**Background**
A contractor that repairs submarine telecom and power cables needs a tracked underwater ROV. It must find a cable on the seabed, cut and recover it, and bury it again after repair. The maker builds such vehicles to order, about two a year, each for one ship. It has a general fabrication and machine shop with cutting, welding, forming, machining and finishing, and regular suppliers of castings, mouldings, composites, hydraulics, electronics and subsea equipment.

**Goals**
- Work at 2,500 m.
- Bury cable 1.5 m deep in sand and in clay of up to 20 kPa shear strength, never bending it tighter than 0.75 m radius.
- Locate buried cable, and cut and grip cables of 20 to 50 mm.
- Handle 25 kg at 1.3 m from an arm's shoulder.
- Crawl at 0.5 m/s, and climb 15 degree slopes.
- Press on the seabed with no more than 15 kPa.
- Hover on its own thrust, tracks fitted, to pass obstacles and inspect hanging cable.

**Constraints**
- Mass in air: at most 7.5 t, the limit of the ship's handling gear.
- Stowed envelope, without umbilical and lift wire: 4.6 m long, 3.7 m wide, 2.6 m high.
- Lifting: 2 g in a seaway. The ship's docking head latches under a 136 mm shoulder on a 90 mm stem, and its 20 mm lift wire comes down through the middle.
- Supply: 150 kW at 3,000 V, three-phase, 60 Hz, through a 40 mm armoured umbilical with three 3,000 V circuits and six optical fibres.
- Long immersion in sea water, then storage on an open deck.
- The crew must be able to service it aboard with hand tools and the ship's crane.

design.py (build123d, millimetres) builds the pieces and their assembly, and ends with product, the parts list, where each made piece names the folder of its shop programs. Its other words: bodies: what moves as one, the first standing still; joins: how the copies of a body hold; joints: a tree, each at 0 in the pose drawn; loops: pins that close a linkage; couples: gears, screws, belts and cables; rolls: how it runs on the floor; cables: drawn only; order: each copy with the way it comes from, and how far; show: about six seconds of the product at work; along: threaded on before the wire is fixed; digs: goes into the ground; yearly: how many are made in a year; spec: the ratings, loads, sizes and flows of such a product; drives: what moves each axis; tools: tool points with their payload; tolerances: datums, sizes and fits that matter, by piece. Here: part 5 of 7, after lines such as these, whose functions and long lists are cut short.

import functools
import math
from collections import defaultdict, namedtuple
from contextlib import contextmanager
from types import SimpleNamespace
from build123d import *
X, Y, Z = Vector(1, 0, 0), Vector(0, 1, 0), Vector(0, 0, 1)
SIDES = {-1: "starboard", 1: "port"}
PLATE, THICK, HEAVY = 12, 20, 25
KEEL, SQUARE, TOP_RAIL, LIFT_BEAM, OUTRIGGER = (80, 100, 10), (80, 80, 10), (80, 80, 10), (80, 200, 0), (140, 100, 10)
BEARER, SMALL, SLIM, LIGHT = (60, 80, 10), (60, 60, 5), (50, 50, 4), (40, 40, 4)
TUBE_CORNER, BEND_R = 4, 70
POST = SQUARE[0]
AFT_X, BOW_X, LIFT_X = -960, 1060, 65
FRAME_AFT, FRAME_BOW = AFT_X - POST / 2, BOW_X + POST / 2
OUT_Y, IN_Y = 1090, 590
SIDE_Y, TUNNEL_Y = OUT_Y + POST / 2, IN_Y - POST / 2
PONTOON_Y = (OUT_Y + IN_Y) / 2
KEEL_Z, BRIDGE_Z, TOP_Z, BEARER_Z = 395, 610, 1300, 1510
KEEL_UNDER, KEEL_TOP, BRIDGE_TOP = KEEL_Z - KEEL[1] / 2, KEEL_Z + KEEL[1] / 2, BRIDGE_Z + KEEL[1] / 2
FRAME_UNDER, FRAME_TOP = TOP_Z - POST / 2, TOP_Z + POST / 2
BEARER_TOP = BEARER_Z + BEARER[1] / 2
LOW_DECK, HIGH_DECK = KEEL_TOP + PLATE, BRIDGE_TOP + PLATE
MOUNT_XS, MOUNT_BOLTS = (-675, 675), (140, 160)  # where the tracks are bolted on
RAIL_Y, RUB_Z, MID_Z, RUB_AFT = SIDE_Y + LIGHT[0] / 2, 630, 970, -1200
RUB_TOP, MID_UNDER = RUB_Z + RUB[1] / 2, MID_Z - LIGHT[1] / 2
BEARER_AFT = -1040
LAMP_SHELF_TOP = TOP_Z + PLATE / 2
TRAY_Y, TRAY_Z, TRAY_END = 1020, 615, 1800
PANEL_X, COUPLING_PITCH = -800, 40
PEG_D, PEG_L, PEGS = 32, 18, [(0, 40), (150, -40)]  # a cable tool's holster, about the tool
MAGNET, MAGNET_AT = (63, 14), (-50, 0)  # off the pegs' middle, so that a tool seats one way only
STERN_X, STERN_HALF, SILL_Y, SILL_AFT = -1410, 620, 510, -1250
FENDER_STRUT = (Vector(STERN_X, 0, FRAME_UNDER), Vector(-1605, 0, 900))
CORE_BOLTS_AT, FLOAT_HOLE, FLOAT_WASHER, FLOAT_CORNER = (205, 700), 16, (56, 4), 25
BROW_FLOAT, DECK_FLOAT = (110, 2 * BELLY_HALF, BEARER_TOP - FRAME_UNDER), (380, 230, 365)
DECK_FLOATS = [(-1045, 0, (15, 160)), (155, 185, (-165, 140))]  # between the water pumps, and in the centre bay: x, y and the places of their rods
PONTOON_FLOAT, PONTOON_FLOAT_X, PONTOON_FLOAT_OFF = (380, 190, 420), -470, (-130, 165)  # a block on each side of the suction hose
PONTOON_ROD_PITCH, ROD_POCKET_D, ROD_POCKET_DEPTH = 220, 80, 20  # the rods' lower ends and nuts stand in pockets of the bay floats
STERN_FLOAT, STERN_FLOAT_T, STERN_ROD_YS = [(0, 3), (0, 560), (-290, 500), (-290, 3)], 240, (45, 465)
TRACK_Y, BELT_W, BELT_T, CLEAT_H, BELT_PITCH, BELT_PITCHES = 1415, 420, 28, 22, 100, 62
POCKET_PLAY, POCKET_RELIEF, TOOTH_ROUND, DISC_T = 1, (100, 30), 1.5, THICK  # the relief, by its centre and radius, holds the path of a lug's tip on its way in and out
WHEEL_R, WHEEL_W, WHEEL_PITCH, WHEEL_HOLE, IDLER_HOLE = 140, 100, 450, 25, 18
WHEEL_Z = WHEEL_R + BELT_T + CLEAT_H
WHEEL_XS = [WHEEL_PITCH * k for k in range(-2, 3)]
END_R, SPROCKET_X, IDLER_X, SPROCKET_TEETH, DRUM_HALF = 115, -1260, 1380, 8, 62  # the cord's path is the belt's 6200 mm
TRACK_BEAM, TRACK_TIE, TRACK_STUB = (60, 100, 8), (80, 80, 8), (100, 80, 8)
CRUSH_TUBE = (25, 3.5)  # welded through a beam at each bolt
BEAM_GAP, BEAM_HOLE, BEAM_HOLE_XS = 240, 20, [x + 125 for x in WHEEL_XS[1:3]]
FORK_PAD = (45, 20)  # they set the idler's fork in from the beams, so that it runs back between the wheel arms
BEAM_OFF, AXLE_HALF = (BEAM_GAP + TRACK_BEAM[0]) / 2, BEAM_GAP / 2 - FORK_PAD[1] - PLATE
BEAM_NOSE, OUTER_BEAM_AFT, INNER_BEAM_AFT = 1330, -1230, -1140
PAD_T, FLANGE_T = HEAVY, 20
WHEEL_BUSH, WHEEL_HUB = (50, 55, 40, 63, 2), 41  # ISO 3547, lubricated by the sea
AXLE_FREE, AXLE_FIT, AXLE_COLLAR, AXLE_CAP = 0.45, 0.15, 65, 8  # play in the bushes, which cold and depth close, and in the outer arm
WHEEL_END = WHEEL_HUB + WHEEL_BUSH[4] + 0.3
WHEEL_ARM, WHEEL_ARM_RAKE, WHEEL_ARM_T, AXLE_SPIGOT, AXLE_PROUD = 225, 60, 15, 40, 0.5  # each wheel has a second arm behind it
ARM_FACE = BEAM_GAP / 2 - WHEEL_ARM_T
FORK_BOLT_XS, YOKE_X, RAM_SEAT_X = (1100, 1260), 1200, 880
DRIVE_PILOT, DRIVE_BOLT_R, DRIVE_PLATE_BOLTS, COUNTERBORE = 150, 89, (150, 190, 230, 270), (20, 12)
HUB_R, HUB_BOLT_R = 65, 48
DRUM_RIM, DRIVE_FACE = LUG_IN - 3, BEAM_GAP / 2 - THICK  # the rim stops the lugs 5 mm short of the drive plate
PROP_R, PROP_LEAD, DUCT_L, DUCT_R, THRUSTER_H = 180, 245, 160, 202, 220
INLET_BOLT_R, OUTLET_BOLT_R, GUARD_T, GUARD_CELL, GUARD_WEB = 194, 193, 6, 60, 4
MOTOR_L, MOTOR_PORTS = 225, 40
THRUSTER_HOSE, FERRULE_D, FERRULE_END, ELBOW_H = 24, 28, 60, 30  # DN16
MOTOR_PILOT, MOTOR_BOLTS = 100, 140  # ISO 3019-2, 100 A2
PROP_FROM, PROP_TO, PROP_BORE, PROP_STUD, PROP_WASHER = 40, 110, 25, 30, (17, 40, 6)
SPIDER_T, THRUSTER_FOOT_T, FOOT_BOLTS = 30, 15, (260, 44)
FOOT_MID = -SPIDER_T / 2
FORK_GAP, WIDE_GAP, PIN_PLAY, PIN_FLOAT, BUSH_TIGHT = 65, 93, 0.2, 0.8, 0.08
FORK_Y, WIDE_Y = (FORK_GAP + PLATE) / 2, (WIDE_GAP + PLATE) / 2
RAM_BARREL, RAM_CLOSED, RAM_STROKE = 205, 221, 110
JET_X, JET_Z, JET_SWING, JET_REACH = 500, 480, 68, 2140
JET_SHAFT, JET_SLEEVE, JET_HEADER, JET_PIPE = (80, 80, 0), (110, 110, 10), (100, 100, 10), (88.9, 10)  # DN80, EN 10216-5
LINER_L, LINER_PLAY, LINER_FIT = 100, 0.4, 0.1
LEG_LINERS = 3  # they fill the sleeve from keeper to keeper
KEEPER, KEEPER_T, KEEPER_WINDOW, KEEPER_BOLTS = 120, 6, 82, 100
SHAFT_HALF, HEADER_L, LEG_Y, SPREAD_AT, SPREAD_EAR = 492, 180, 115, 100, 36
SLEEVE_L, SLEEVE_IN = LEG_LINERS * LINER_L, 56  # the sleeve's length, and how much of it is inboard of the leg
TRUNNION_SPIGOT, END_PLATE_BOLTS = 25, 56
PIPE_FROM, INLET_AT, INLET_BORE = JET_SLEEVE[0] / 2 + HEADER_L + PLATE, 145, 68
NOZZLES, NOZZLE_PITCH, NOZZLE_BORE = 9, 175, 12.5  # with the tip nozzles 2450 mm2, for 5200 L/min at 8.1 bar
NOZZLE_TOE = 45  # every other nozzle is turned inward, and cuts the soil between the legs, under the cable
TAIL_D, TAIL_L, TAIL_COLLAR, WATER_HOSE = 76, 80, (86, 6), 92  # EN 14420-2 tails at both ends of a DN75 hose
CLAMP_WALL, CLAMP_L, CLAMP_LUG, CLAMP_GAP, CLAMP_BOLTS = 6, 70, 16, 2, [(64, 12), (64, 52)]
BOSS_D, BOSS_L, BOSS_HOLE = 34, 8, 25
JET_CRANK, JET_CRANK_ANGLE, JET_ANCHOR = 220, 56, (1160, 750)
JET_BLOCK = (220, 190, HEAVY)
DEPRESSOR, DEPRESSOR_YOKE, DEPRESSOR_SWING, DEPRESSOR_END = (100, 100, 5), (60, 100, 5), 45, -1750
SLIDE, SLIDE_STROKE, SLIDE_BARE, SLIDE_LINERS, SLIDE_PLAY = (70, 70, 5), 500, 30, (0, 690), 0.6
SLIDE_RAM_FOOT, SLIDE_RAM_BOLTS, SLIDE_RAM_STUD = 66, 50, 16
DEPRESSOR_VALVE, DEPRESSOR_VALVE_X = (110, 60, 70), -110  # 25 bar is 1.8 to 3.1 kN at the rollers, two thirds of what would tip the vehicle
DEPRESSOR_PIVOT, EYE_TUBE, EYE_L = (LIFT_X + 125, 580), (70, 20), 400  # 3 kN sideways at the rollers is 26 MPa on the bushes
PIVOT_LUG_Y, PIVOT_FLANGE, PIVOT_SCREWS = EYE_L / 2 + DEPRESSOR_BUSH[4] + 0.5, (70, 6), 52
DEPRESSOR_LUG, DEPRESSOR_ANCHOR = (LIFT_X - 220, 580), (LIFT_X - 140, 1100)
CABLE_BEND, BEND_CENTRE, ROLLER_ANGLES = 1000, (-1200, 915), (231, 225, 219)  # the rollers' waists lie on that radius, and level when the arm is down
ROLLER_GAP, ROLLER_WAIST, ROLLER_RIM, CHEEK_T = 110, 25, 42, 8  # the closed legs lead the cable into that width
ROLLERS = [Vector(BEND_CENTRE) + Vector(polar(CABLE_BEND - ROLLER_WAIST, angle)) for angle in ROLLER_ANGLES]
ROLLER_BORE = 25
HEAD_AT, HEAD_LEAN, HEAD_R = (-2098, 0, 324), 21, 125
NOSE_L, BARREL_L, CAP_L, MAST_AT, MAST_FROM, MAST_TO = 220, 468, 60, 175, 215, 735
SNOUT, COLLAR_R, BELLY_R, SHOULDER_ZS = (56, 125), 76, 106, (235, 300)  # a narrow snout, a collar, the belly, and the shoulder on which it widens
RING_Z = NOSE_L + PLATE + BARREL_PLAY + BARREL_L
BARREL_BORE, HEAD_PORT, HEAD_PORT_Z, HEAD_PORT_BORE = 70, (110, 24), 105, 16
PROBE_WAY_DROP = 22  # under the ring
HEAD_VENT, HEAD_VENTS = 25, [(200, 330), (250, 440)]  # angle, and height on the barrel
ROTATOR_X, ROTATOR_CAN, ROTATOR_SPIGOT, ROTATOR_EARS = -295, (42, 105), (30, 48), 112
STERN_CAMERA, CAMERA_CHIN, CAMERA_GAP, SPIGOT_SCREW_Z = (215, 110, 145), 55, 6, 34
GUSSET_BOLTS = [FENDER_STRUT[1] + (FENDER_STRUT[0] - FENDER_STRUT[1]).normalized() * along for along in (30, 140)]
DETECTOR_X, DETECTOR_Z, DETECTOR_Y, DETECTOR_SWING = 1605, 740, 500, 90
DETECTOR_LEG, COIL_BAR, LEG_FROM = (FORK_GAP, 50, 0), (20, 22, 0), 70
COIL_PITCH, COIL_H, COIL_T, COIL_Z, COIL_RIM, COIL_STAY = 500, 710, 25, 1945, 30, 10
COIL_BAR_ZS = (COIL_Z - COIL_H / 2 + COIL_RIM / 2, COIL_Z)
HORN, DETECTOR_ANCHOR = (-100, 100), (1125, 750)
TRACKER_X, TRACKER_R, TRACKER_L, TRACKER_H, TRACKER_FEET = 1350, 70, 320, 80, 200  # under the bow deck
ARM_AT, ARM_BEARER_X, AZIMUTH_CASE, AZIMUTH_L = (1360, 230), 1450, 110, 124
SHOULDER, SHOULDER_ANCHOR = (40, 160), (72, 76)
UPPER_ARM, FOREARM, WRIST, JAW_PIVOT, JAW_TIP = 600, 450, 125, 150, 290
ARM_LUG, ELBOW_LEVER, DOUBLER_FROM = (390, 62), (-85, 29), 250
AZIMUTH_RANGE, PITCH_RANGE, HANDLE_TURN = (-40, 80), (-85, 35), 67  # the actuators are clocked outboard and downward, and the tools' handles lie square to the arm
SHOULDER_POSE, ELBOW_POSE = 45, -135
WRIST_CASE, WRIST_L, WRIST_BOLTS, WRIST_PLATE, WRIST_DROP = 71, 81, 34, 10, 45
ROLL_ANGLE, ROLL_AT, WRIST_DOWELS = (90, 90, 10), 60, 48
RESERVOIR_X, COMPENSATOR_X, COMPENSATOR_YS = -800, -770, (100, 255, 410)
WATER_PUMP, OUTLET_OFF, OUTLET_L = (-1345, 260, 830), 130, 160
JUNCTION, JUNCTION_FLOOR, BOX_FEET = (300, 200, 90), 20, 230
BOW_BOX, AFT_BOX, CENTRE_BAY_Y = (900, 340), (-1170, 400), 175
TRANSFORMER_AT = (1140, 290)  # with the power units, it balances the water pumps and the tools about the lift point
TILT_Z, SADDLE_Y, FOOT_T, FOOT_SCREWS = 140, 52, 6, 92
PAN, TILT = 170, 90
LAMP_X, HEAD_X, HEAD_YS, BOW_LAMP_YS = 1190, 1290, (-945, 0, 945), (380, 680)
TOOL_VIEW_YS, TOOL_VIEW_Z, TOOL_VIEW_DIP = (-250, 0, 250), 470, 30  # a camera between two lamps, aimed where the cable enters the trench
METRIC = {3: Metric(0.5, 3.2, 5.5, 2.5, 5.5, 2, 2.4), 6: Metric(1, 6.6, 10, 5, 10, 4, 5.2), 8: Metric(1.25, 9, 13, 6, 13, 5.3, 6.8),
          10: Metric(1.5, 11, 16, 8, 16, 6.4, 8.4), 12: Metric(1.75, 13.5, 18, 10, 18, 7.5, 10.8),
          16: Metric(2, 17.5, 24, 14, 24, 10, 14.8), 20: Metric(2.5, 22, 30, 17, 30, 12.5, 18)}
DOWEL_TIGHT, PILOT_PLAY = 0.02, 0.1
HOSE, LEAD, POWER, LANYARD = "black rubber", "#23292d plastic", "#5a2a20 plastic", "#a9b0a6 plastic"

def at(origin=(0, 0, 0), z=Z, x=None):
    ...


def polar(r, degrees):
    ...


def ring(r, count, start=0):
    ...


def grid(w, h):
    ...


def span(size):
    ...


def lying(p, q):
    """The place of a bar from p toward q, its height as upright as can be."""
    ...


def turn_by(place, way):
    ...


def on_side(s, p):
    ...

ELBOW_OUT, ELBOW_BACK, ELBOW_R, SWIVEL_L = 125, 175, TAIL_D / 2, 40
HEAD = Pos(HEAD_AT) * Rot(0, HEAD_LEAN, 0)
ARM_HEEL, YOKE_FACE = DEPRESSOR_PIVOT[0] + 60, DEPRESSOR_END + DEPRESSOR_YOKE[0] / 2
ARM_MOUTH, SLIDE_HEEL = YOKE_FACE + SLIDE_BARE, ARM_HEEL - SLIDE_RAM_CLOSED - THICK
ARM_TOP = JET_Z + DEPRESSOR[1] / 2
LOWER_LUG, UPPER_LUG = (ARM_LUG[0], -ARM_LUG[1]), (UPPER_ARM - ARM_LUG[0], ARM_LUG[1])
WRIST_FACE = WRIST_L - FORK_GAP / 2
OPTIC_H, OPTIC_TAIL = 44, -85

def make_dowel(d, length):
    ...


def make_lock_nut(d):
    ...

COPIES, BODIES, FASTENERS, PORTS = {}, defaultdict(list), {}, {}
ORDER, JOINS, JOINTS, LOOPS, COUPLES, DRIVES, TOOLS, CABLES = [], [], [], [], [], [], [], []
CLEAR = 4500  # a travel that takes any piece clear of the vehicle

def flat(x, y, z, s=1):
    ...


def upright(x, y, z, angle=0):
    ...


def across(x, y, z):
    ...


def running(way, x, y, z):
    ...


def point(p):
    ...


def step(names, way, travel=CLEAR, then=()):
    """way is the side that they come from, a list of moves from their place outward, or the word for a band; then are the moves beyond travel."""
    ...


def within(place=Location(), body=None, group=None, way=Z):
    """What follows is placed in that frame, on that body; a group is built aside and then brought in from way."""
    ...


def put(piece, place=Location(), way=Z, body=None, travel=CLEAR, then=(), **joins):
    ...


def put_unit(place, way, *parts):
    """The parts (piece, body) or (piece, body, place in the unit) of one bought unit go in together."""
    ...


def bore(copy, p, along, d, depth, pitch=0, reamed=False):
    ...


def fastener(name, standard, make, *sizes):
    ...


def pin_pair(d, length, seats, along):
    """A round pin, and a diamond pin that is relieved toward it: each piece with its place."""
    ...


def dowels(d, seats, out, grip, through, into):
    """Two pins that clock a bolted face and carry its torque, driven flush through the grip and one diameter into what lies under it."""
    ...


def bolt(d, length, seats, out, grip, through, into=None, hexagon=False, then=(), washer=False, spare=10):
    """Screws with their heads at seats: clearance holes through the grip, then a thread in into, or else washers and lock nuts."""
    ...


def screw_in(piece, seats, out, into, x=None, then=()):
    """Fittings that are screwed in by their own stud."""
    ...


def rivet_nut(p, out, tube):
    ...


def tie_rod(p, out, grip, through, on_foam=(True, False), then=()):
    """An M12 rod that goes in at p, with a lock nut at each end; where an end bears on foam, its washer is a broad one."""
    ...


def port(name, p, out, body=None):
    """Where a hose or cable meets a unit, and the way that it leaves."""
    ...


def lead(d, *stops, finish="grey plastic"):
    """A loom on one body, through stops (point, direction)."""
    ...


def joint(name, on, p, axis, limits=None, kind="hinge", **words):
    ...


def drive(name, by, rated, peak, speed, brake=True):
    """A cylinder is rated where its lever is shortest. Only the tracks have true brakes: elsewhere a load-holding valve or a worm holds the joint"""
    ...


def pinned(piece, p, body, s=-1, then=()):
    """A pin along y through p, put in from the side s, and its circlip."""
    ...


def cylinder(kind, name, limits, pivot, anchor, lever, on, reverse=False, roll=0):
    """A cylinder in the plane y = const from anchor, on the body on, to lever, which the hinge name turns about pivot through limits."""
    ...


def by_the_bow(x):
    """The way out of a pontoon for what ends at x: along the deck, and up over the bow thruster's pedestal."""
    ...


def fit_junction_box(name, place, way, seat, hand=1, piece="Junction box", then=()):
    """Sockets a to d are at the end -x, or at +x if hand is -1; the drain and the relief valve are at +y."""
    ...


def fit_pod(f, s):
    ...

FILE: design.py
def fit_centre_bay(f):
    under = HIGH_DECK - PLATE
    for s in SIDES:
        fit_pod(f, s)
    fit_junction_box("termination box", Pos(LIFT_X, -CENTRE_BAY_Y, HIGH_DECK), -X, f.centre[-1], piece="Termination box")
    for s, side in SIDES.items():
        fit_junction_box(f"{side} bow box", Pos(BOW_BOX[0], s * BOW_BOX[1], HIGH_DECK) * Rot(0, 0, 90), [Z * 150, X * CLEAR], f.bow_deck, s)
        fit_junction_box(f"{side} lamp box", at((FRAME_BOW + PLATE, s * TUNNEL_Y, BEARER_Z), X, -Y), X, f.box_seat[s, "lamp"], -s)
        fit_junction_box(f"{side} aft box", Pos(AFT_BOX[0], s * AFT_BOX[1], FRAME_TOP + PLATE) * Rot(0, 0, 90 - 90 * s), [Z * 250, X * 400, Z * CLEAR], f.box_seat[s, "aft"], s,
                         then=[Z * -150, Y * CLEAR])
        for k, y in enumerate(COMPENSATOR_YS, 1):
            compensator = put("Compensator", Pos(COMPENSATOR_X, s * y, HIGH_DECK), -X)
            bolt(8, 25, [(COMPENSATOR_X + x, s * y, under) for x in span(70)], -Z, PLATE, [f.stern_deck], compensator)
            port(f"{side} compensator {k}", (COMPENSATOR_X + 60, s * y, HIGH_DECK + 220), X)
            port(f"{side} compensator {k} level", (COMPENSATOR_X + 12, s * y, HIGH_DECK + 355), X)
            port(f"{side} compensator {k} fill", (COMPENSATOR_X + 60, s * y, HIGH_DECK + 30 + 25 * k), X)
    with within(Pos(*TRANSFORMER_AT, HIGH_DECK) * Rot(0, 0, 90)):
        bolt(12, 30, [(*p, -PLATE) for p in grid(220, 44)], -Z, PLATE, [f.bow_deck], put("Transformer", way=[Y * -280, Z * CLEAR]))
        for name, x in (("in", -140), ("oil out", -50), ("oil", 40), ("out", 130)):
            port(f"transformer {name}", (x, 95, 230), Y)
    screw_in("Fill coupling", [(PANEL_X, -RAIL_Y - PLATE / 2, (RUB_TOP + MID_UNDER) / 2 + (k - 2.5) * COUPLING_PITCH) for k in range(6)], -Y, f.panel)
    for k in range(6):
        port(f"fill panel {k + 1}", (PANEL_X, PLATE / 2 - RAIL_Y, (RUB_TOP + MID_UNDER) / 2 + (k - 2.5) * COUPLING_PITCH), Y)


def fit_hose_clamp(name, tail, end, out, across_tail):
    """Two halves squeeze the water hose onto the tail that ends there."""
    with within(at(Vector(end) - out * TAIL_L, out, across_tail)):
        port(name, (0, 0, TAIL_L), Z)
        halves = {k: put("Hose clamp", Rot(0, 0, 90 - 90 * k), [Y * (k * 55), X * CLEAR], clamp=[tail]) for k in (-1, 1)}
        for k, half in halves.items():
            bolt(8, 30, [(k * x, k * CLAMP_LUG, z) for x, z in CLAMP_BOLTS], Y * k, CLAMP_LUG + CLAMP_GAP / 2, [half], halves[-k], True)


def fit_water_pump(f, s):
    side = SIDES[s]
    name = f"{side} water pump"
    with within(at(on_side(s, Vector(WATER_PUMP)), X, Y)):
        pump = put_unit(Location(), -Z, (name.capitalize(), None), (f"{side.capitalize()} impeller", name))
        bolt(12, 30, [(x, HIGH_DECK - PLATE - WATER_PUMP[2], 230 + z) for x, z in grid(140, 90)], -Y, PLATE, [f.stern_deck], pump[0])
        joint(name, "frame", (0, 0, 100), Z)
        drive(name, pump, 230, 250, 13800, False)  # 38 kW of water take 49 kW at 2300 rpm, and 160 L/min of oil; the main pump's limiter leaves it 149
        port(f"{name} drain", (0, 85, 395), Y)
        port(f"{name} pilot", (0, 85, 330), Y)
        port(f"{name} return", (s * 85, 0, 385), X * s)
        port(f"{name} feed", (s * 85, 0, 300), X * s)
        fit_hose_clamp(f"{side} discharge", pump[0], (s * OUTLET_OFF, JET_Z - WATER_PUMP[2], OUTLET_L), Z, -Y)


def fit_thruster(name, place, way, seat, elbows, guarded=True):
    """The jet leaves along the place's z; elbows are the ways, on the vehicle, that its two hoses leave. Deep in a well it needs no guard."""
    with within(place, group=name, way=way):
        spider = put("Thruster spider", Pos(0, 0, FOOT_MID))
        foot = put("Thruster foot", at((0, THRUSTER_FOOT_T / 2 - THRUSTER_H, FOOT_MID), Y, X), -Y, weld=[spider])
        motor = put_unit(Location(), -Z, ("Thruster motor", None), ("Thruster shaft", name))
        bolt(12, 30, [(x, 0, -SPIDER_T - 13) for x in span(MOTOR_BOLTS)], -Z, 13, motor[:1], spider)
        put("Propeller", body=name)
        put("Propeller washer", Pos(0, 0, PROP_TO), body=name)
        put(fastener("Lock nut M16", "ISO7040", make_lock_nut, 16), Pos(0, 0, PROP_TO + PROP_WASHER[2]), body=name)
        duct = put("Thruster duct")
        bolt(6, 50, [(*p, -SPIDER_T) for p in ring(INLET_BOLT_R, 3, 90)], -Z, SPIDER_T, [spider], duct)
        if guarded:
            guard = put("Thruster guard", Pos(0, 0, DUCT_L + GUARD_T / 2))
            bolt(6, 25, [(*p, DUCT_L + GUARD_T) for p in ring(OUTLET_BOLT_R, 6, 90)], Z, GUARD_T, [guard], duct)
        for line, x, toward in zip("BA" if name.startswith("starboard") else "AB", span(MOTOR_PORTS), elbows):
            toward = turn_by(place.inverse(), toward).normalized()
            screw_in("Hose elbow", [(x, 0, -MOTOR_L)], -Z, motor[0], toward)
            port(f"{name} {line}", Vector(x, 0, -MOTOR_L - ELBOW_H) + toward * FERRULE_END, toward)
    with within(place):
        for x, z in grid(*FOOT_BOLTS):  # those under the duct come in from the side, and take a spanner
            bolt(12, 30, [(x, THRUSTER_FOOT_T - THRUSTER_H, FOOT_MID + z)], Y, THRUSTER_FOOT_T, [foot], seat, True, then=[X * 0.7 * x + Y * 60] * (z > 0), spare=2)
        joint(name, "frame", (0, 0, 0), Z)
        drive(name, motor, 126, 138, 12000, False)  # 2000 rpm on 90 L/min at 191 bar; with KT 0.26 and KQ 0.018, 5 kN ahead, 4.5 through a guard, and 3 astern
        port(f"{name} drain", (0, -48, 25 - MOTOR_L), -Y)


def fit_jet_tool(f):
    tip = Vector(polar(JET_CRANK, JET_CRANK_ANGLE)[0], 0, polar(JET_CRANK, JET_CRANK_ANGLE)[1])
    blocks = {}
    with within(Pos(JET_X, 0, JET_Z)):
        with within(body="jet swing", group="jet tool", way=[Z * -200, X * 310, Z * -CLEAR]):
            shaft = put("Jet shaft", running(Y, 0, -SHAFT_HALF, 0))
            for s in SIDES:
                put("Jet crank", upright(0, s * FORK_Y, 0, JET_CRANK_ANGLE), Y * s, weld=[shaft])
            for s, side in SIDES.items():
                leg = f"{side} jet spread"
                joint(leg, "jet swing", (0, s * LEG_Y, 0), Y * s, (0, RAM_STROKE), "slide")
                ear = fit_jet_leg(s, leg)
                with within(group=f"{side} trunnion", way=Y * s):  # it unbolts, so that the leg slides off
                    end = put("Shaft end plate", upright(0, s * (SHAFT_HALF + THICK / 2), 0))
                    put("Jet trunnion", at((0, s * (SHAFT_HALF + THICK), 0), Y * s), Y * s, weld=[end])
                bore(shaft, (0, s * SHAFT_HALF, 0), Y * -s, TRUNNION_SPIGOT, 27, reamed=True)
                bolt(12, 40, [(x, s * (SHAFT_HALF + THICK), z) for x, z in grid(END_PLATE_BOLTS, END_PLATE_BOLTS)], Y * s, THICK, [end], shaft, True)
                ram = put_unit(at((SPREAD_AT, s * SHAFT_HALF, 0), Y * -s, Z), X, ("Spread cylinder barrel", None), ("Spread cylinder rod", leg, Pos(0, 0, RAM_STROKE)))
                bolt(10, 35, [(SPREAD_AT, s * (SHAFT_HALF + THICK), 0)], Y * s, THICK, [end], ram[0])
                with within(body=leg):
                    bolt(10, 40, [(SPREAD_AT, s * (LEG_Y + SPREAD_EAR - THICK / 2), 0)], Y * -s, THICK, [ear], ram[1], True)
                drive(leg, ram, 10000, 16000, 20)
                port(leg, (SPREAD_AT, s * (SHAFT_HALF - 45), 36), Z)
                port(f"{leg} transducer", (SPREAD_AT, s * (SHAFT_HALF - 18), 25), Z)
            for s, side in SIDES.items():
                with within(body="frame", group=f"{side} jet bearing", way=Y * s):
                    blocks[s] = put("Jet bearing block", upright(0, s * (TUNNEL_Y - JET_BLOCK[2] / 2), 0))
                    put("Jet bush", at((0, s * (TUNNEL_Y - JET_BLOCK[2]), 0), Y * -s), Y * -s, press=[blocks[s]])
        for s in SIDES:
            seats = [(44 * k, s * (TUNNEL_Y - JET_BLOCK[2]), KEEL_Z - JET_Z - 10) for k in range(-2, 3)]
            bolt(16, 55, seats, Y * -s, JET_BLOCK[2] + KEEL[2], [blocks[s], f.keel[s, IN_Y]], f.insert[s], True)
        joint("jet swing", "frame", (0, 0, 0), -Y, (0, JET_SWING), after={f"{side} jet spread": RAM_STROKE for side in SIDES.values()})  # spread, the legs pass the cable and the stowed rollers
        anchor = (JET_ANCHOR[0] - JET_X, 0, JET_ANCHOR[1] - JET_Z)
        ram = cylinder("Tool", "jet swing", (0, JET_SWING), (0, 0, 0), anchor, tip, "frame")
        step(ram, [Z * 200, X * CLEAR])
        pinned("Heavy pin", anchor, "frame")
        pinned("Heavy pin", tip, "jet swing")
        drive("jet swing", ram, 6500, 7200, 5)


def pin_liner(liner, tube, top):
    """A dowel through the tube's top keeps the liner in."""
    put(fastener("Dowel 8x12", "ISO2338", make_dowel, 8, 12), at(top, -Z), press=[tube])
    bore(tube, top, -Z, 8 - DOWEL_TIGHT, 12, reamed=True)
    bore(liner, top, -Z, 8, 16)


def fit_keeper(tube, k):
    """On the sleeve's end that looks toward the side k, with a bolt in each corner of the wall."""
    face = SLEEVE_L / 2 + KEEPER_T
    keeper = put("Liner keeper", upright(0, k * (face - KEEPER_T / 2), 0), Y * k)
    bolt(6, 16, [(x, k * face, z) for x, z in grid(KEEPER_BOLTS, KEEPER_BOLTS)], Y * k, KEEPER_T, [keeper], tube, True)


def fit_jet_leg(s, leg):
    with within(Pos(0, s * LEG_Y, 0), leg, f"{SIDES[s]} jet leg", Y * s):
        tube = put("Leg sleeve", running(Y * s, 0, -s * SLEEVE_IN, 0))
        ear = put("Leg ear", upright(0, s * SPREAD_EAR, 0), X, weld=[tube])
        header = put("Leg header", at((-JET_SLEEVE[0] / 2, 0, 0), Y * s, -X), -X, weld=[tube])
        flange = put("Leg flange", across(PLATE / 2 - PIPE_FROM, 0, 0), -X, weld=[header])
        pipe = put("Jet leg", running(-X, -PIPE_FROM, 0, 0), -X, weld=[flange])
        cap = put("Leg cap", across(-JET_REACH - PLATE / 2, 0, 0), -X, weld=[pipe])
        swivel, inlet = f"{SIDES[s]} jet swivel", (-INLET_AT, s * JET_HEADER[1] / 2, 0)
        neck, elbow = put_unit(at(inlet, Y * s, X), Y * s, ("Inlet swivel", None), ("Inlet elbow", swivel))
        JOINS.append([neck, header, "weld"])
        joint(swivel, leg, inlet, Y, (0, JET_SWING), slack=True, after={"jet swing": JET_SWING})  # the hose keeps the elbow pointing astern
        aims = [-Z.rotate(Axis.X, 0 if k % 2 else -s * NOZZLE_TOE) for k in range(NOZZLES)]
        jets = [(pipe, X * (70 - JET_REACH + k * NOZZLE_PITCH) + aim * (JET_PIPE[0] / 2), aim) for k, aim in enumerate(aims)] + [(cap, X * -(JET_REACH + PLATE), -X)]
        bosses = [put("Nozzle boss", at(p, out), out, weld=[wall]) for wall, p, out in jets]
        with within(Pos(0, s * (SLEEVE_L / 2 - SLEEVE_IN), 0)):
            fit_keeper(tube, -s)
            for k in range(LEG_LINERS):
                put("Leg liner", upright(0, s * (k - (LEG_LINERS - 1) / 2) * LINER_L, 0), Y * s)
            fit_keeper(tube, s)
        for boss, (wall, p, out) in zip(bosses, jets):
            bore(wall, p, -out, BOSS_HOLE, JET_PIPE[1] + 5)
            screw_in("Jet nozzle", [p + out * BOSS_L], out, boss, X if wall == pipe else Z)
        with within(body=swivel):
            fit_hose_clamp(f"{SIDES[s]} jet inlet", elbow, (-INLET_AT - ELBOW_BACK, s * (JET_HEADER[1] / 2 + ELBOW_OUT), 0), -X, -Z)
    return ear


def fit_stern_camera(bracket):
    """The rotator hangs under the bracket, and two cross screws hold the camera on its spigot."""
    name, (r, top), half = "stern rotator", ROTATOR_SPIGOT, STERN_CAMERA[1] / 2
    unit = put_unit(Location(), -Z, ("Rotator case", None), ("Rotator spigot", name))
    bolt(8, 20, [(x, 0, -8) for x in span(ROTATOR_EARS)], -Z, 8, unit[:1], bracket)
    with within(body=name):
        housing = put("Stern camera", Pos(0, 0, PLATE + CAMERA_GAP))
        for s in SIDES:
            bolt(8, 40, [(0, s * half, SPIGOT_SCREW_Z)], Y * s, half - r, [], unit[1])
        bore(housing, (0, -half, SPIGOT_SCREW_Z), Y, METRIC[8].clear, 2 * half)
        lead(6, ((0, 0, top), Z), ((0, 0, top + 20), Z))
    joint(name, "frame", (0, 0, 0), Z, (-PAN, PAN))
    drive(name, unit, 20, 25, 30)
    socket = Vector(polar(1, 235))
    port(name, socket * ROTATOR_CAN[0] - Z * 22, socket)


def fit_stern_head(f):
    """It stays above the trench: the camera looks at it, and the probes find the cable's depth."""
    with within(group="stern head", way=-X):
        mast = put("Head mast", HEAD * running(Z, MAST_AT, 0, MAST_FROM))
        floor = put("Head floor", HEAD * Pos(0, 0, NOSE_L + PLATE / 2), -X, weld=[mast])
        top = put("Head ring", HEAD * Pos(0, 0, RING_Z + PLATE / 2), -X, weld=[mast])
        gussets = [put("Head gusset", Pos(FENDER_STRUT[1]) * upright(0, s * (SMALL[0] + CHEEK_T) / 2, 0), Y * s, weld=[mast]) for s in SIDES]
        with within(HEAD):
            nose = put("Head nose", way=-X)
            barrel = put("Head barrel", Pos(0, 0, RING_Z - BARREL_L), -X)
            flood = Vector(-BELLY_R, 0, NOSE_L + PLATE + HEAD_PORT_Z)
            bore(barrel, flood, X, HEAD_VENT, BELLY_R - BARREL_BORE, reamed=True)
            put("Head port", at(flood, -X), -X, press=[barrel])
            bolt(8, 35, [(*p, NOSE_L + PLATE) for p in ring(52, 2, 90)], Z, PLATE, [floor], nose)
            screw_in("Cable probe", [(x, 0, NOSE_L + PLATE) for x in span(70)], Z, floor)
            cap = put("Head cap", Pos(0, 0, RING_Z + PLATE))
            bolt(8, 50, [(*p, RING_Z + PLATE + 18) for p in ring(HEAD_R - 11, 4, 45)], Z, PLATE + 18, [cap, top], barrel, washer=True)
            way = RING_Z - PROBE_WAY_DROP  # the probes' leads go out through the barrel, to the rotator's can
            bore(barrel, (-HEAD_R, 0, way), X, HEAD_PORT_BORE, HEAD_R - BARREL_BORE + 3)
            for x, y in zip(span(70), span(6)):
                lead(5, ((ROTATOR_X + ROTATOR_CAN[0], y, way), X), ((-BARREL_BORE, y, way), X), ((x, 0, NOSE_L + PLATE + 410), -Z), finish=LEAD)
            with within(Pos(ROTATOR_X, 0, RING_Z) * Rot(0, 0, 180)):
                fit_stern_camera(top)
    grip = SMALL[0] + 2 * CHEEK_T
    bolt(10, 100, [p + Y * (grip / 2) for p in GUSSET_BOLTS], Y, grip, [*gussets, f.fender], hexagon=True)


def fit_depressor_slide(end):
    """Slide, rollers and ram are built aside, and go into the arm's mouth as one."""
    name = "depressor slide"
    joint(name, "depressor", (ARM_MOUTH, 0, JET_Z), -X, (0, SLIDE_STROKE), "slide", after={"depressor": 15})  # it runs out below the stern head
    with within(body=name, group=name, way=-X):
        slide = put("Depressor slide", running(-X, SLIDE_HEEL, 0, JET_Z))
        plug = put("Slide end plate", across(SLIDE_HEEL + THICK / 2, 0, JET_Z), X, weld=[slide])
        yoke = put("Depressor yoke", running(Y, DEPRESSOR_END, -ROLLER_GAP / 2, JET_Z), -X, weld=[slide])
        cheeks = {s: put("Roller cheek", upright(DEPRESSOR_END, s * (ROLLER_GAP + CHEEK_T) / 2, JET_Z), Y * s, weld=[yoke]) for s in SIDES}
        for k, (p, angle) in enumerate(zip(ROLLERS, ROLLER_ANGLES), 1):
            with within(upright(p.X, 0, p.Y), group=f"cable roller {k}", way=X.rotate(Axis.Y, -angle)):
                bore(put("Cable roller", body=f"cable roller {k}"), (0, 0, -ROLLER_GAP / 2), Z, ROLLER_BORE, ROLLER_GAP)
                axle = put("Roller axle")
            for s, cheek in cheeks.items():
                bolt(10, 25, [(p.X, s * (ROLLER_GAP / 2 + CHEEK_T), p.Y)], Y * s, CHEEK_T, [cheek], axle, True)
            joint(f"cable roller {k}", name, (p.X, 0, p.Y), Y)
        ram = put_unit(at((ARM_HEEL, 0, JET_Z), -X, Y), X, ("Slide cylinder barrel", "depressor"), ("Slide cylinder rod", None))
        bore(plug, (SLIDE_HEEL + THICK, 0, JET_Z), -X, 16, THICK, METRIC[16].pitch)
    bolt(8, 25, [(ARM_HEEL + PLATE, y, JET_Z + z) for y, z in grid(SLIDE_RAM_BOLTS, SLIDE_RAM_BOLTS)], X, PLATE, [end], ram[0])
    drive(name, ram, 10000, 16000, 50)
    for line, y in (("", -7), (" transducer", 9)):
        port(name + line, (ARM_HEEL, y, JET_Z), X)


def fit_depressor(f):
    pivot, lever, anchor = (Vector(x, 0, z) for x, z in (DEPRESSOR_PIVOT, DEPRESSOR_LUG, DEPRESSOR_ANCHOR))
    joint("depressor", "frame", pivot, -Y, (0, DEPRESSOR_SWING))
    with within(body="depressor", group="depressor", way=-Z):
        arm = put("Depressor arm", running(-X, ARM_HEEL, 0, JET_Z))
        end = put("Arm end plate", across(ARM_HEEL + PLATE / 2, 0, JET_Z), X, weld=[arm])
        hangers = [put("Depressor hanger", upright(pivot.X, y, pivot.Z), weld=[arm]) for y in span(DEPRESSOR[0] - THICK - 2 * TUBE_CORNER)]
        eye = put("Depressor eye", upright(*pivot), Y, weld=hangers)
        for s in SIDES:
            put("Depressor lug", upright(lever.X, s * FORK_Y, lever.Z), weld=[arm])
        for s in SIDES:
            put("Depressor bush", at(pivot + Y * (s * EYE_L / 2), Y * s), Y * s, press=[eye])
        for x in (ARM_MOUTH + LINER_L / 2 + inside for inside in reversed(SLIDE_LINERS)):
            pin_liner(put("Slide liner", across(x, 0, JET_Z), -X), arm, (x, 0, ARM_TOP))
        fit_depressor_slide(end)
    for s in SIDES:
        with within(at(pivot + Y * (s * (PIVOT_LUG_Y + HEAVY)), Y * s, X)):
            stub = put("Pivot pin", travel=60)
            bolt(8, 30, [(x, 0, PIVOT_FLANGE[1]) for x in span(PIVOT_SCREWS)], Z, PIVOT_FLANGE[1], [stub], f.lug[s])
    ram = cylinder("Depressor", "depressor", (0, DEPRESSOR_SWING), pivot, anchor, lever, "frame")
    step(ram, [turn_by(lying(anchor, lever), Z * 250), Z * CLEAR])
    pinned("Heavy pin", anchor, "frame", then=[X * -300, Z * CLEAR])
    pinned("Heavy pin", lever, "depressor")
    drive("depressor", ram, 8000, 9100, 5)  # lifting; it presses down with 2000 N m
    with within(Pos(DEPRESSOR_VALVE_X, CENTRE_BAY_Y, HIGH_DECK)):
        length, width, height = DEPRESSOR_VALVE
        bolt(8, 25, [(x, 0, -PLATE) for x in span(80)], -Z, PLATE, [f.centre[1]], put("Depressor valve"))
        port("depressor valve in", (-length / 2, 15, height / 2), -X)
        port("depressor valve out", (-length / 2, -15, height / 2), -X)
        port("depressor load", (25, 0, height + 45), Z)


def fit_optic(piece, name, place, seat, then=()):
    with within(place):
        unit = put(piece, way=X)
        bolt(6, 16, [(0, y, FOOT_T) for y in span(FOOT_SCREWS)], Z, FOOT_T, [unit], seat, then=then)
        port(name, (OPTIC_TAIL, 0, OPTIC_H), -X)

def fit_saddle(body, hand):
    """The leads come out of the saddle itself, behind the slip rings, so that they never flex."""
    with within(Pos(0, 0, TILT_Z), body):
        for piece, load, k in (("Colour camera", "camera", hand), ("Lamp", "lamp", -hand)):
            fit_optic(piece, f"{body} {load}", at(Y * (k * SADDLE_Y), Y * k, X), BODIES[body][0])
            socket, tail = Vector(OPTIC_TAIL, k * (SADDLE_Y - 5), 38), Vector(OPTIC_TAIL, k * (SADDLE_Y + OPTIC_H), 0)
            bight = (socket + tail) / 2 - X * (tail - socket).length / 2
            lead(6, ((-20, socket.Y, socket.Z), -X), (socket, -X), (bight, tail - socket), (tail, X), finish=LEAD)


def bushed_wheel(piece, name):
    rim = put(piece, body=name)
    for k in (-1, 1):
        put("Wheel bush", flat(0, 0, k * WHEEL_HUB, k), Z * k, name, press=[rim])
    return rim


def fit_axle_cap(z, out, axle, gap):
    cap = put("Axle cap", at((0, 0, z), out), out)
    bolt(16, 35, [Z * z + out * AXLE_CAP], out, AXLE_CAP + gap, [cap], axle, True)


def fit_road_wheel(name, s, x):
    with within(at((x, 0, WHEEL_Z), Y * s, X)):
        with within(group=name, way=Y * s):
            rim = bushed_wheel("Road wheel", name)
            for k in (-1, 1):
                put("Wheel spacer", flat(0, 0, k * WHEEL_END, k), Z * k)
        axle = put("Stub axle")
        fit_axle_cap(-BEAM_GAP / 2, -Z, axle, 1)
        fit_axle_cap(BEAM_GAP / 2 + AXLE_PROUD, Z, axle, 0)
    joint(name, "frame", (x, 0, WHEEL_Z), Y)
    return rim


def fit_idler(name, forks):
    with within(upright(IDLER_X, 0, KEEL_Z), group=name, way=X):
        rim = bushed_wheel("Idler", name)
        axle = put("Idler axle")
        for k in (-1, 1):
            put("Idler spacer", flat(0, 0, k * WHEEL_END, k), Z * k)
    for k, fork in forks.items():
        bolt(16, 40, [(IDLER_X, k * (AXLE_HALF + PLATE), KEEL_Z)], Y * k, PLATE, [fork], axle, True)
    joint(name, "frame", (IDLER_X, 0, KEEL_Z), Y)
    return rim


def fit_track_drive(name):
    """Plate, drive and sprocket are built on the bench, and go in from astern as one unit."""
    face, (sunk_d, sunk) = DRUM_HALF + DISC_T, COUNTERBORE
    spots = ring(HUB_BOLT_R, SPROCKET_TEETH, 180 / SPROCKET_TEETH)
    with within(group=f"{name} drive", way=-X):
        carrier = put("Drive plate", Pos(0, 0, -DRIVE_FACE - THICK / 2))
        motor = put_unit(Pos(0, 0, -BEAM_GAP / 2), -Z, ("Track drive", None), ("Track drive hub", name))
        for p in ring(DRIVE_BOLT_R, 6):  # the heads are sunk, clear of the belt's lugs
            bore(carrier, (*p, -DRIVE_FACE), -Z, sunk_d, sunk)
        bolt(12, 30, [(*p, -DRIVE_FACE - sunk) for p in ring(DRIVE_BOLT_R, 6)], Z, THICK - sunk, [carrier], motor[0])
        with within(body=name):
            with within(group=f"{name} sprocket"):
                drum = put("Sprocket drum")
                discs = {k: put("Sprocket disc", Pos(0, 0, k * (face - DISC_T / 2)), Z * k) for k in (-1, 1)}
                dowels(16, [(*p, face) for p in spots[::4]], Z, DISC_T - 1, discs[1], drum)
                for p, pin in zip(spots[::4], pin_pair(16, 50, [(*p, 14 - DRUM_HALF) for p in spots[::4]], -Z)):  # these stand proud, into the drive's hub
                    put(*pin, -Z, press=[discs[-1]])
                    bore(drum, (*p, -DRUM_HALF), Z, 16, 17, reamed=True)
                    bore(motor[1], (*p, -face), -Z, 16, 18)
            bolt(12, 180, [(*p, face) for p in spots if p not in spots[::4]], Z, 2 * face, [drum, *discs.values()], motor[1])
    bolt(16, 80, [(x, 0, -BEAM_GAP / 2 - TRACK_BEAM[0]) for x in DRIVE_PLATE_BOLTS], -Z, TRACK_BEAM[0], [], carrier, True, washer=True)
    for line, x in (("", 0), (" drain", 32), (" pickup", -32)):
        port(name + line, (x, 0, -BEAM_GAP / 2 - 360), -Z)
    return motor, drum


def fit_track(f, s):
    side, flanges, rims = SIDES[s], {}, {}
    name, flange_y = f"{side} track", TRACK_Y - SIDE_Y - PAD_T - FLANGE_T
    with within(Pos(0, s * TRACK_Y, 0)):
        with within(group=name, way=Y * s):
            beams = {-s: put("Inner track beam", running(X, INNER_BEAM_AFT, -s * BEAM_OFF, KEEL_Z))}
            ties = [put("Track tie", running(Y, x + WHEEL_PITCH / 2, -BEAM_GAP / 2, KEEL_Z), weld=[beams[-s]]) for x in WHEEL_XS[:-1]]
            seat = put("Ram seat", across(RAM_SEAT_X, 0, KEEL_Z), weld=[beams[-s]])
            beams[s] = put("Outer track beam", running(X, OUTER_BEAM_AFT, s * BEAM_OFF, KEEL_Z), weld=[*ties, seat])
            for k, beam in beams.items():
                for x in (*FORK_BOLT_XS, *[SPROCKET_X + x for x in DRIVE_PLATE_BOLTS if k != s]):
                    bore(beam, (x, k * BEAM_GAP / 2, KEEL_Z), Y * k, CRUSH_TUBE[0], TRACK_BEAM[0])
                    put("Crush tube", running(Y * k, x, k * BEAM_GAP / 2, KEEL_Z), Y * k, weld=[beam])
                for x in FORK_BOLT_XS:
                    put("Fork pad", at((x, k * BEAM_GAP / 2, KEEL_Z), Y * -k), weld=[beam])
                for x in WHEEL_XS:
                    put("Wheel arm" if k == s else "Inner wheel arm", upright(x, k * (ARM_FACE + WHEEL_ARM_T / 2), WHEEL_Z, WHEEL_ARM_RAKE), -Z, weld=[beam])
            for x in MOUNT_XS:
                stub = put("Track stub", running(Y * s, x, -s * flange_y, KEEL_Z), weld=[beams[-s]])
                flanges[x] = put("Track flange", upright(x, -s * (flange_y + FLANGE_T / 2), KEEL_Z), weld=[stub])
            for k, x in enumerate(WHEEL_XS, 1):
                rims[f"{side} wheel {k}"] = fit_road_wheel(f"{side} wheel {k}", s, x)

            out = YOKE_X - RAM_SEAT_X - HEAVY - RAM_CLOSED
            ram = put_unit(at((RAM_SEAT_X + HEAVY / 2, 0, KEEL_Z), X, Z), Z, ("Grease ram barrel", None), ("Grease ram rod", None, Pos(0, 0, out)))
            bolt(10, 40, [(RAM_SEAT_X - HEAVY / 2, 0, KEEL_Z)], -X, HEAVY, [seat], ram[0], True)
            with within(group=f"{side} idler fork", way=X):
                yoke = put("Idler yoke", across(YOKE_X, 0, KEEL_Z))
                forks = {k: put("Idler fork", upright(IDLER_X, k * (AXLE_HALF + PLATE / 2), KEEL_Z), Y * k, weld=[yoke]) for k in SIDES}
            bolt(10, 40, [(YOKE_X + HEAVY / 2, 0, KEEL_Z)], X, HEAVY, [yoke], ram[1], True)
            for k in SIDES:
                bolt(16, 120, [(x, k * (BEAM_GAP / 2 + TRACK_BEAM[0]), KEEL_Z) for x in FORK_BOLT_XS], Y * k, TRACK_BEAM[0] + FORK_PAD[1] + PLATE, [], hexagon=True, washer=True)
            rims[f"{side} idler"] = fit_idler(f"{side} idler", forks)

            with within(at((SPROCKET_X, 0, KEEL_Z), Y * s, X)):
                motor, drum = fit_track_drive(name)
            belt = put("Track belt", upright(0, 0, 0), "wound")  # it is endless, is levered on from the side with the idler run back, and travels with the sprocket
        for x in MOUNT_XS:
            bolt(16, 45, [(x + dx, -s * flange_y, KEEL_Z + dz) for dx, dz in grid(*MOUNT_BOLTS)], Y * s, FLANGE_T, [flanges[x]], f.pad[s, x], True)
        joint(name, "frame", (SPROCKET_X, 0, KEEL_Z), Y)
    drive(name, motor, 900, 1170, 266)
    COUPLES.extend({"follows": wheel_, "drive": name, "between": [rim, drum], "belt": belt} for wheel_, rim in rims.items())


def fit_arm(f, s):
    side = SIDES[s]
    azimuth, shoulder, elbow, pitch, yaw, roll, jaw = (f"{side} {n}" for n in ("azimuth", "shoulder", "elbow", "wrist pitch", "wrist yaw", "wrist roll", "jaw"))
    in_plane = lambda place, p: (place * Pos(p[0], 0, p[1])).position
    upper = Pos(SHOULDER[0], 0, SHOULDER[1]) * Rot(0, -SHOULDER_POSE, 0)
    fore = upper * Pos(UPPER_ARM, 0, 0) * Rot(0, -ELBOW_POSE, 0)
    shoulder_range, elbow_range = (-30 - SHOULDER_POSE, 90 - SHOULDER_POSE), (-140 - ELBOW_POSE, -20 - ELBOW_POSE)
    with within(Pos(ARM_AT[0], s * ARM_AT[1], HIGH_DECK)):
        with within(Pos(0, 0, AZIMUTH_L), azimuth, f"{side} arm", X):
            base = put_unit(Pos(0, 0, -AZIMUTH_L), Z, ("Azimuth actuator", "frame"), ("Azimuth flange", None))
            with within(group=f"{side} turret"):
                table = put("Turret base", Pos(0, 0, PLATE / 2))
                for k in SIDES:
                    put("Turret cheek", upright(0, k * FORK_Y, 0), weld=[table])
            bolt(10, 25, [(*p, PLATE) for p in grid(60, 40)], Z, PLATE, [table], base[1])
            dowels(12, [(x, 0, PLATE) for x in span(96)], Z, PLATE, table, base[1])
            joint(azimuth, "frame", (0, 0, 0), Z, sorted(s * end for end in AZIMUTH_RANGE))
            drive(azimuth, base, 900, 1000, 30)
            port(azimuth, (0, -s * 73, -70), Y * -s, "frame")
            port(f"{azimuth} out", (0, s * 73, -70), Y * s, "frame")
            port(f"{side} turret", (0, s * 60, -7), Y * s)

            with within(upper, shoulder, f"{side} upper arm", turn_by(upper, X)):
                web = put("Upper arm web", Pos(UPPER_ARM / 2, 0, 0))
                plates = {k: put("Upper arm plate", upright(0, k * WIDE_Y, 0), Y * k, weld=[web]) for k in SIDES}
                for k, cheek in plates.items():
                    for x in (0, UPPER_ARM):
                        put("Small bush", at((x, k * WIDE_GAP / 2, 0), Y * -k), [Y * -k * 30, Z * CLEAR], press=[cheek])
            pinned("Long pin", upper.position, azimuth)
            joint(shoulder, azimuth, upper.position, -Y, shoulder_range)
            ram = cylinder("Arm", shoulder, shoulder_range, upper.position, in_plane(Location(), SHOULDER_ANCHOR), in_plane(upper, LOWER_LUG), azimuth, roll=180)
            step(ram, X)
            pinned("Short pin", in_plane(Location(), SHOULDER_ANCHOR), azimuth)
            pinned("Long pin", in_plane(upper, LOWER_LUG), shoulder)
            drive(shoulder, ram, 900, 980, 30)  # lifting; it pulls down with 600 N m at least

            with within(fore, elbow, f"{side} forearm", X):
                web = put("Forearm web", Pos(210, 0, 0))
                long_plate = put("Long forearm plate", upright(0, -FORK_Y, 0), -Y, weld=[web])
                doubler = put("Forearm doubler", upright(0, -FORK_Y - PLATE, 0), -Y, weld=[long_plate])
                put("Short forearm plate", upright(0, FORK_Y, 0), Y, weld=[web])
            pinned("Long pin", fore.position, elbow)
            joint(elbow, shoulder, fore.position, -Y, elbow_range)
            ram = cylinder("Arm", elbow, elbow_range, fore.position, in_plane(upper, UPPER_LUG), in_plane(fore, ELBOW_LEVER), shoulder, reverse=True)
            step(ram, Z)
            pinned("Short pin", in_plane(fore, ELBOW_LEVER), elbow)
            pinned("Long pin", in_plane(upper, UPPER_LUG), shoulder)
            drive(elbow, ram, 550, 600, 30)

            with within(fore * Pos(FOREARM, 0, 0), elbow):
                square = grid(WRIST_BOLTS, WRIST_BOLTS)
                first = put_unit(at((0, -FORK_GAP / 2, 0), Y, X), Y, ("Wrist actuator", None), ("Wrist flange", pitch))
                bolt(6, 35, [(x, -FORK_GAP / 2 - 2 * PLATE, z) for x, z in square], -Y, 2 * PLATE, [doubler, long_plate], first[0])
                for x in span(WRIST_DOWELS):
                    bore(doubler, (x, -FORK_GAP / 2 - PLATE, 0), -Y, METRIC[8].clear, PLATE)
                dowels(8, [(x, -FORK_GAP / 2 - PLATE, 0) for x in span(WRIST_DOWELS)], -Y, PLATE, long_plate, first[0])
                joint(pitch, elbow, (0, 0, 0), -Y, PITCH_RANGE)
                drive(pitch, first, 190, 210, 60)
                port(pitch, (0, 0, 38), Z)
                with within(body=pitch):
                    with within(group=f"{side} wrist", way=Y):
                        cheek = put("Wrist cheek", upright(0, WRIST_FACE + WRIST_PLATE / 2, 0))
                        shelf = put("Wrist shelf", Pos(0, 0, -WRIST_DROP - WRIST_PLATE / 2), -Y, weld=[cheek])
                    bolt(6, 16, [(x, WRIST_FACE + WRIST_PLATE, z) for x, z in square], Y, WRIST_PLATE, [cheek], first[1])
                    dowels(8, [(x, WRIST_FACE + WRIST_PLATE, 0) for x in span(WRIST_DOWELS)], Y, WRIST_PLATE, cheek, first[1])
                    second = put_unit(Pos(WRIST, 0, -WRIST_DROP), Z, ("Wrist actuator", None), ("Wrist flange", yaw))
                    bolt(6, 20, [(WRIST + x, y, -WRIST_DROP - WRIST_PLATE) for x, y in square], -Z, WRIST_PLATE, [shelf], second[0])
                    dowels(8, [(WRIST + x, 0, -WRIST_DROP - WRIST_PLATE) for x in span(WRIST_DOWELS)], -Z, WRIST_PLATE, shelf, second[0])
                    joint(yaw, pitch, (WRIST, 0, 0), Z, (-60, 60))
                    drive(yaw, second, 190, 210, 60)
                    port(yaw, (WRIST, -38, -8), -Y)
                top = WRIST_L - WRIST_DROP + ROLL_ANGLE[2]
                with within(Pos(WRIST, 0, 0), yaw):
                    with within(group=f"{side} hand", way=Z):
                        bracket = put("Roll bracket", at((ROLL_AT, 0, top), -Z, -Y))
                        with within(at((ROLL_AT, 0, -8), X, Z)):
                            hand = put_unit(Location(), Z, ("Wrist motor", None), ("Jaw head", roll), ("Jaw finger", jaw, upright(0, 0, JAW_PIVOT)))
                            bolt(6, 20, [(*p, -ROLL_ANGLE[2]) for p in square], -Z, ROLL_ANGLE[2], [bracket], hand[0])
                            dowels(8, [(0, y, -ROLL_ANGLE[2]) for y in span(WRIST_DOWELS)], -Z, ROLL_ANGLE[2], bracket, hand[0])
                            joint(roll, yaw, (0, 0, 70), Z)
                            drive(roll, hand[:2], 190, 210, 60)
                            joint(jaw, roll, (0, 0, JAW_PIVOT), Y, (0, 45))
                            drive(jaw, hand[1:], 190, 210, 30)
                            TOOLS.append({"on": hand[1], "at": point((0, 0, (JAW_PIVOT + JAW_TIP) / 2)), "payload_kg": 25})
                            port(roll, (38, 0, 40), X)
                    bolt(6, 16, [(*p, top) for p in square], Z, ROLL_ANGLE[2], [bracket], second[1])
                    dowels(8, [(x, 0, top) for x in span(WRIST_DOWELS)], Z, ROLL_ANGLE[2], bracket, second[1])
        bolt(12, 30, [(*p, -PLATE) for p in grid(80, 80)], -Z, PLATE, [f.bow_deck], base[0])
        dowels(12, [(0, y, -PLATE) for y in span(112)], -Z, PLATE, f.bow_deck, base[0])


def fit_detector(f):
    back = DETECTOR_LEG[1] / 2
    with within(Pos(TRACKER_X, 0, BRIDGE_TOP)):
        bolt(8, 25, [(*p, PLATE) for p in grid(60, TRACKER_FEET)], Z, PLATE, [f.bow_deck], put("Tracker pod", way=-Z))
        for socket, x, s in (("port", 25, 1), ("centre", -25, 1), ("starboard", 25, -1), ("supply", -25, -1)):
            port(f"{socket} tracker socket", (x, s * TRACKER_L / 2, -TRACKER_H), Y * s)
    for (s, k), pivot_lug in f.pivot.items():
        put("Small bush", at((DETECTOR_X, s * DETECTOR_Y + k * WIDE_GAP / 2, DETECTOR_Z), Y * -k), [Y * -k * 30, Z * CLEAR], press=[pivot_lug])
    with within(Pos(DETECTOR_X, 0, 0), "detector", "detector", Z):
        legs = {-1: put("Detector leg", running(Z, 0, -DETECTOR_Y, DETECTOR_Z + LEG_FROM))}
        bars = [put("Coil bar", running(Y, back + COIL_BAR[0] / 2, 10 - 1.5 * COIL_PITCH, z), X) for z in COIL_BAR_ZS]
        legs[1] = put("Detector leg", running(Z, 0, DETECTOR_Y, DETECTOR_Z + LEG_FROM), -X)
        for k in (-1, 1, 0):
            coil = put("Search coil", across(back + COIL_BAR[0], k * COIL_PITCH, COIL_Z), X)
            for z, rail in zip(COIL_BAR_ZS, bars):
                grip = COIL_BAR[0] + (2 * back if k else 0)
                bolt(8, round(grip) + 20, [(back + COIL_BAR[0] - grip, k * COIL_PITCH, z)], -X, grip, [rail, legs[k]] if k else [rail], coil, washer=True)
            port(f"{SIDES.get(k, 'centre')} coil", (back + COIL_BAR[0] + COIL_T / 2, k * COIL_PITCH + (k or 1) * 70, COIL_Z - COIL_H / 2), -Z)
        for s, leg in legs.items():
            heels = [put("Detector heel", upright(0, s * DETECTOR_Y + k * FORK_Y, DETECTOR_Z), -Z) for k in SIDES]
            bolt(12, 110, [(0, s * (DETECTOR_Y + FORK_GAP / 2 + PLATE), DETECTOR_Z + z) for z in (150, 290)], Y * s, FORK_GAP + 2 * PLATE, [leg, *heels], hexagon=True)
    for s in SIDES:
        pinned("Long pin", (DETECTOR_X, s * DETECTOR_Y, DETECTOR_Z), "detector", s)
    joint("detector", "frame", (DETECTOR_X, 0, DETECTOR_Z), -Y, (-DETECTOR_SWING, 0))
    anchor, horn = (DETECTOR_ANCHOR[0], -DETECTOR_Y, DETECTOR_ANCHOR[1]), (DETECTOR_X + HORN[0], -DETECTOR_Y, DETECTOR_Z + HORN[1])
    ram = cylinder("Detector", "detector", (-DETECTOR_SWING, 0), (DETECTOR_X, -DETECTOR_Y, DETECTOR_Z), anchor, horn, "frame")
    step(ram, [Z * 300, Y * -CLEAR])
    pinned("Short pin", anchor, "frame", then=[Z * 300, Y * -CLEAR])
    pinned("Short pin", horn, "detector")
    drive("detector", ram, 1200, 1350, 10)


def fit_sensors(f):
    for y, name in zip(HEAD_YS, ("starboard", "centre", "port")):
        up, hand = 1 if y else -1, -1 if y > 0 else 1  # the centre head hangs under the shelf
        with within(flat(HEAD_X, y, TOP_Z + up * PLATE / 2, up)):
            with within(group=f"{name} camera head", way=X):
                unit = put_unit(Location(), Z, ("Pan base", None), ("Pan head", f"{name} pan"), ("Tilt saddle", f"{name} tilt", Pos(0, 0, TILT_Z)))
                fit_saddle(f"{name} tilt", hand)
            bolt(8, 25, [(0, dy, -PLATE) for dy in span(54)], -Z, PLATE, [f.lamp_shelf], unit[0])
            joint(f"{name} pan", "frame", (0, 0, 40), Z, (-PAN, PAN))
            drive(f"{name} pan", unit[:2], 20, 25, 30)
            joint(f"{name} tilt", f"{name} pan", (0, 0, TILT_Z), Y, (-TILT, TILT))
            drive(f"{name} tilt", unit[1:], 20, 25, 30)
            port(f"{name} pan", (0, hand * 40, 25), Y * hand)
    for s, side in SIDES.items():
        for k, y in enumerate(BOW_LAMP_YS, 1):
            fit_optic("Lamp", f"{side} bow lamp {k}", Pos(LAMP_X, s * y, LAMP_SHELF_TOP), f.lamp_shelf)
    fit_optic("Mono camera", "bow camera", Pos(LAMP_X, -150, LAMP_SHELF_TOP), f.lamp_shelf)
    sonar = put("Sonar", Pos(FRAME_BOW + 60, 0, LAMP_SHELF_TOP))
    bolt(8, 25, [(FRAME_BOW + 60, y, LAMP_SHELF_TOP - PLATE) for y in span(54)], -Z, PLATE, [f.lamp_shelf], sonar, then=[Z * -40, Y * CLEAR])
    port("sonar", (FRAME_BOW + 40, 0, LAMP_SHELF_TOP + 90), -X)
    aim = -X.rotate(Axis.Y, -TOOL_VIEW_DIP)
    for y, bracket, (piece, name) in zip(TOOL_VIEW_YS, f.optics, (("Lamp", "starboard tool lamp"), ("Mono camera", "tool camera"), ("Lamp", "port tool lamp"))):
        fit_optic(piece, name, at((BOW_X, y + OPTIC_H, TOOL_VIEW_Z), -Y, aim), bracket, [X * CLEAR])
    screw_in("Beacon", [(BEARER_AFT + 45, -TUNNEL_Y, BEARER_TOP)], Z, f.bearer[-1])
    for s, side in SIDES.items():
        fit_optic("Lamp", f"{side} stern lamp", at((STERN_X - 10, s * 400, FRAME_UNDER), -Z, -X), f.stern_rail)
        for y, face, x, out in [(OUT_Y, SIDE_Y, x, s) for x in (-250, 250)] + [(IN_Y, TUNNEL_Y, 850, -s)]:
            nuts = {dx: rivet_nut((x + dx, s * face, KEEL_Z), Y * out, f.keel[s, y]) for dx in span(306)}
            anode = put("Anode", at((x, s * face, KEEL_Z), Y * out, X), -Z)
            for dx, nut in nuts.items():
                bolt(10, 20, [(x + dx, s * face + 5 * out, KEEL_Z)], Y * out, 5, [anode], nut)
        with within(Pos(TRAY_END - 310, s * (TRAY_Y + 10), TRAY_Z + PLATE / 2)):
            for p in PEGS:
                bolt(8, 20, [(*p, -PLATE)], -Z, PLATE, [f.tray[s]], put("Holster peg", Pos(*p, 0)))
            catch = screw_in("Holster magnet", [(*MAGNET_AT, 0)], Z, f.tray[s])
            tool = put("Cable gripper" if s > 0 else "Cable cutter", way=[Z * (PEG_L + 10), X * CLEAR], magnet=catch)
            if s > 0:
                put("Gripper float", way=[Z * 230, X * CLEAR], glue=[tool])  # over the handle
            port(f"{side} tool", (-180, 0, 135), Z)


def fit_stern_float(f, s):
    block = put("Stern float", flat(FRAME_AFT, 0, FRAME_TOP - STERN_FLOAT_T / 2, s), [Z * -110, X * -4, Y * s * CLEAR])
    for y in STERN_ROD_YS:
        tie_rod((FRAME_AFT + POST, s * y, TOP_Z), X, POST - STERN_FLOAT[-1][0], [f.beam[AFT_X], block], (False, True), [Z * -130, Y * s * CLEAR])
    for x in span(BOX_FEET):  # ways to the aft box's screws
        bore(block, (AFT_BOX[0] + x, s * AFT_BOX[1], FRAME_TOP), -Z, FLOAT_HOLE, STERN_FLOAT_T)


def fit_pontoon_floats(f, s):
    length, _, height = PONTOON_FLOAT
    for off in PONTOON_FLOAT_OFF:
        y = s * (PONTOON_Y + off)
        block = put("Pontoon float", Pos(PONTOON_FLOAT_X, y, LOW_DECK + height / 2), [X * 60, Y * (s * PONTOON_Y - y) * 0.5, *by_the_bow(PONTOON_FLOAT_X + length / 2 + 60)])
        for x in span(PONTOON_ROD_PITCH):
            tie_rod((PONTOON_FLOAT_X + x, y, KEEL_TOP), -Z, PLATE + height, [f.deck[s], block], (False, True), [Y * (s * PONTOON_Y - y), X * CLEAR])


def fit_deck_floats(f):
    height = DECK_FLOAT[2]
    for (x, y, rods), deck, way in zip(DECK_FLOATS, (f.stern_deck, f.centre[1]), ([Y * 200, X * -CLEAR], [X * -450, Z * CLEAR])):
        block = put("Deck float", Pos(x, y, HIGH_DECK + height / 2), way)
        for dx in rods:
            tie_rod((x + dx, y, BRIDGE_TOP), -Z, PLATE + height, [deck, block], (False, True), [X * 350, Z * CLEAR])
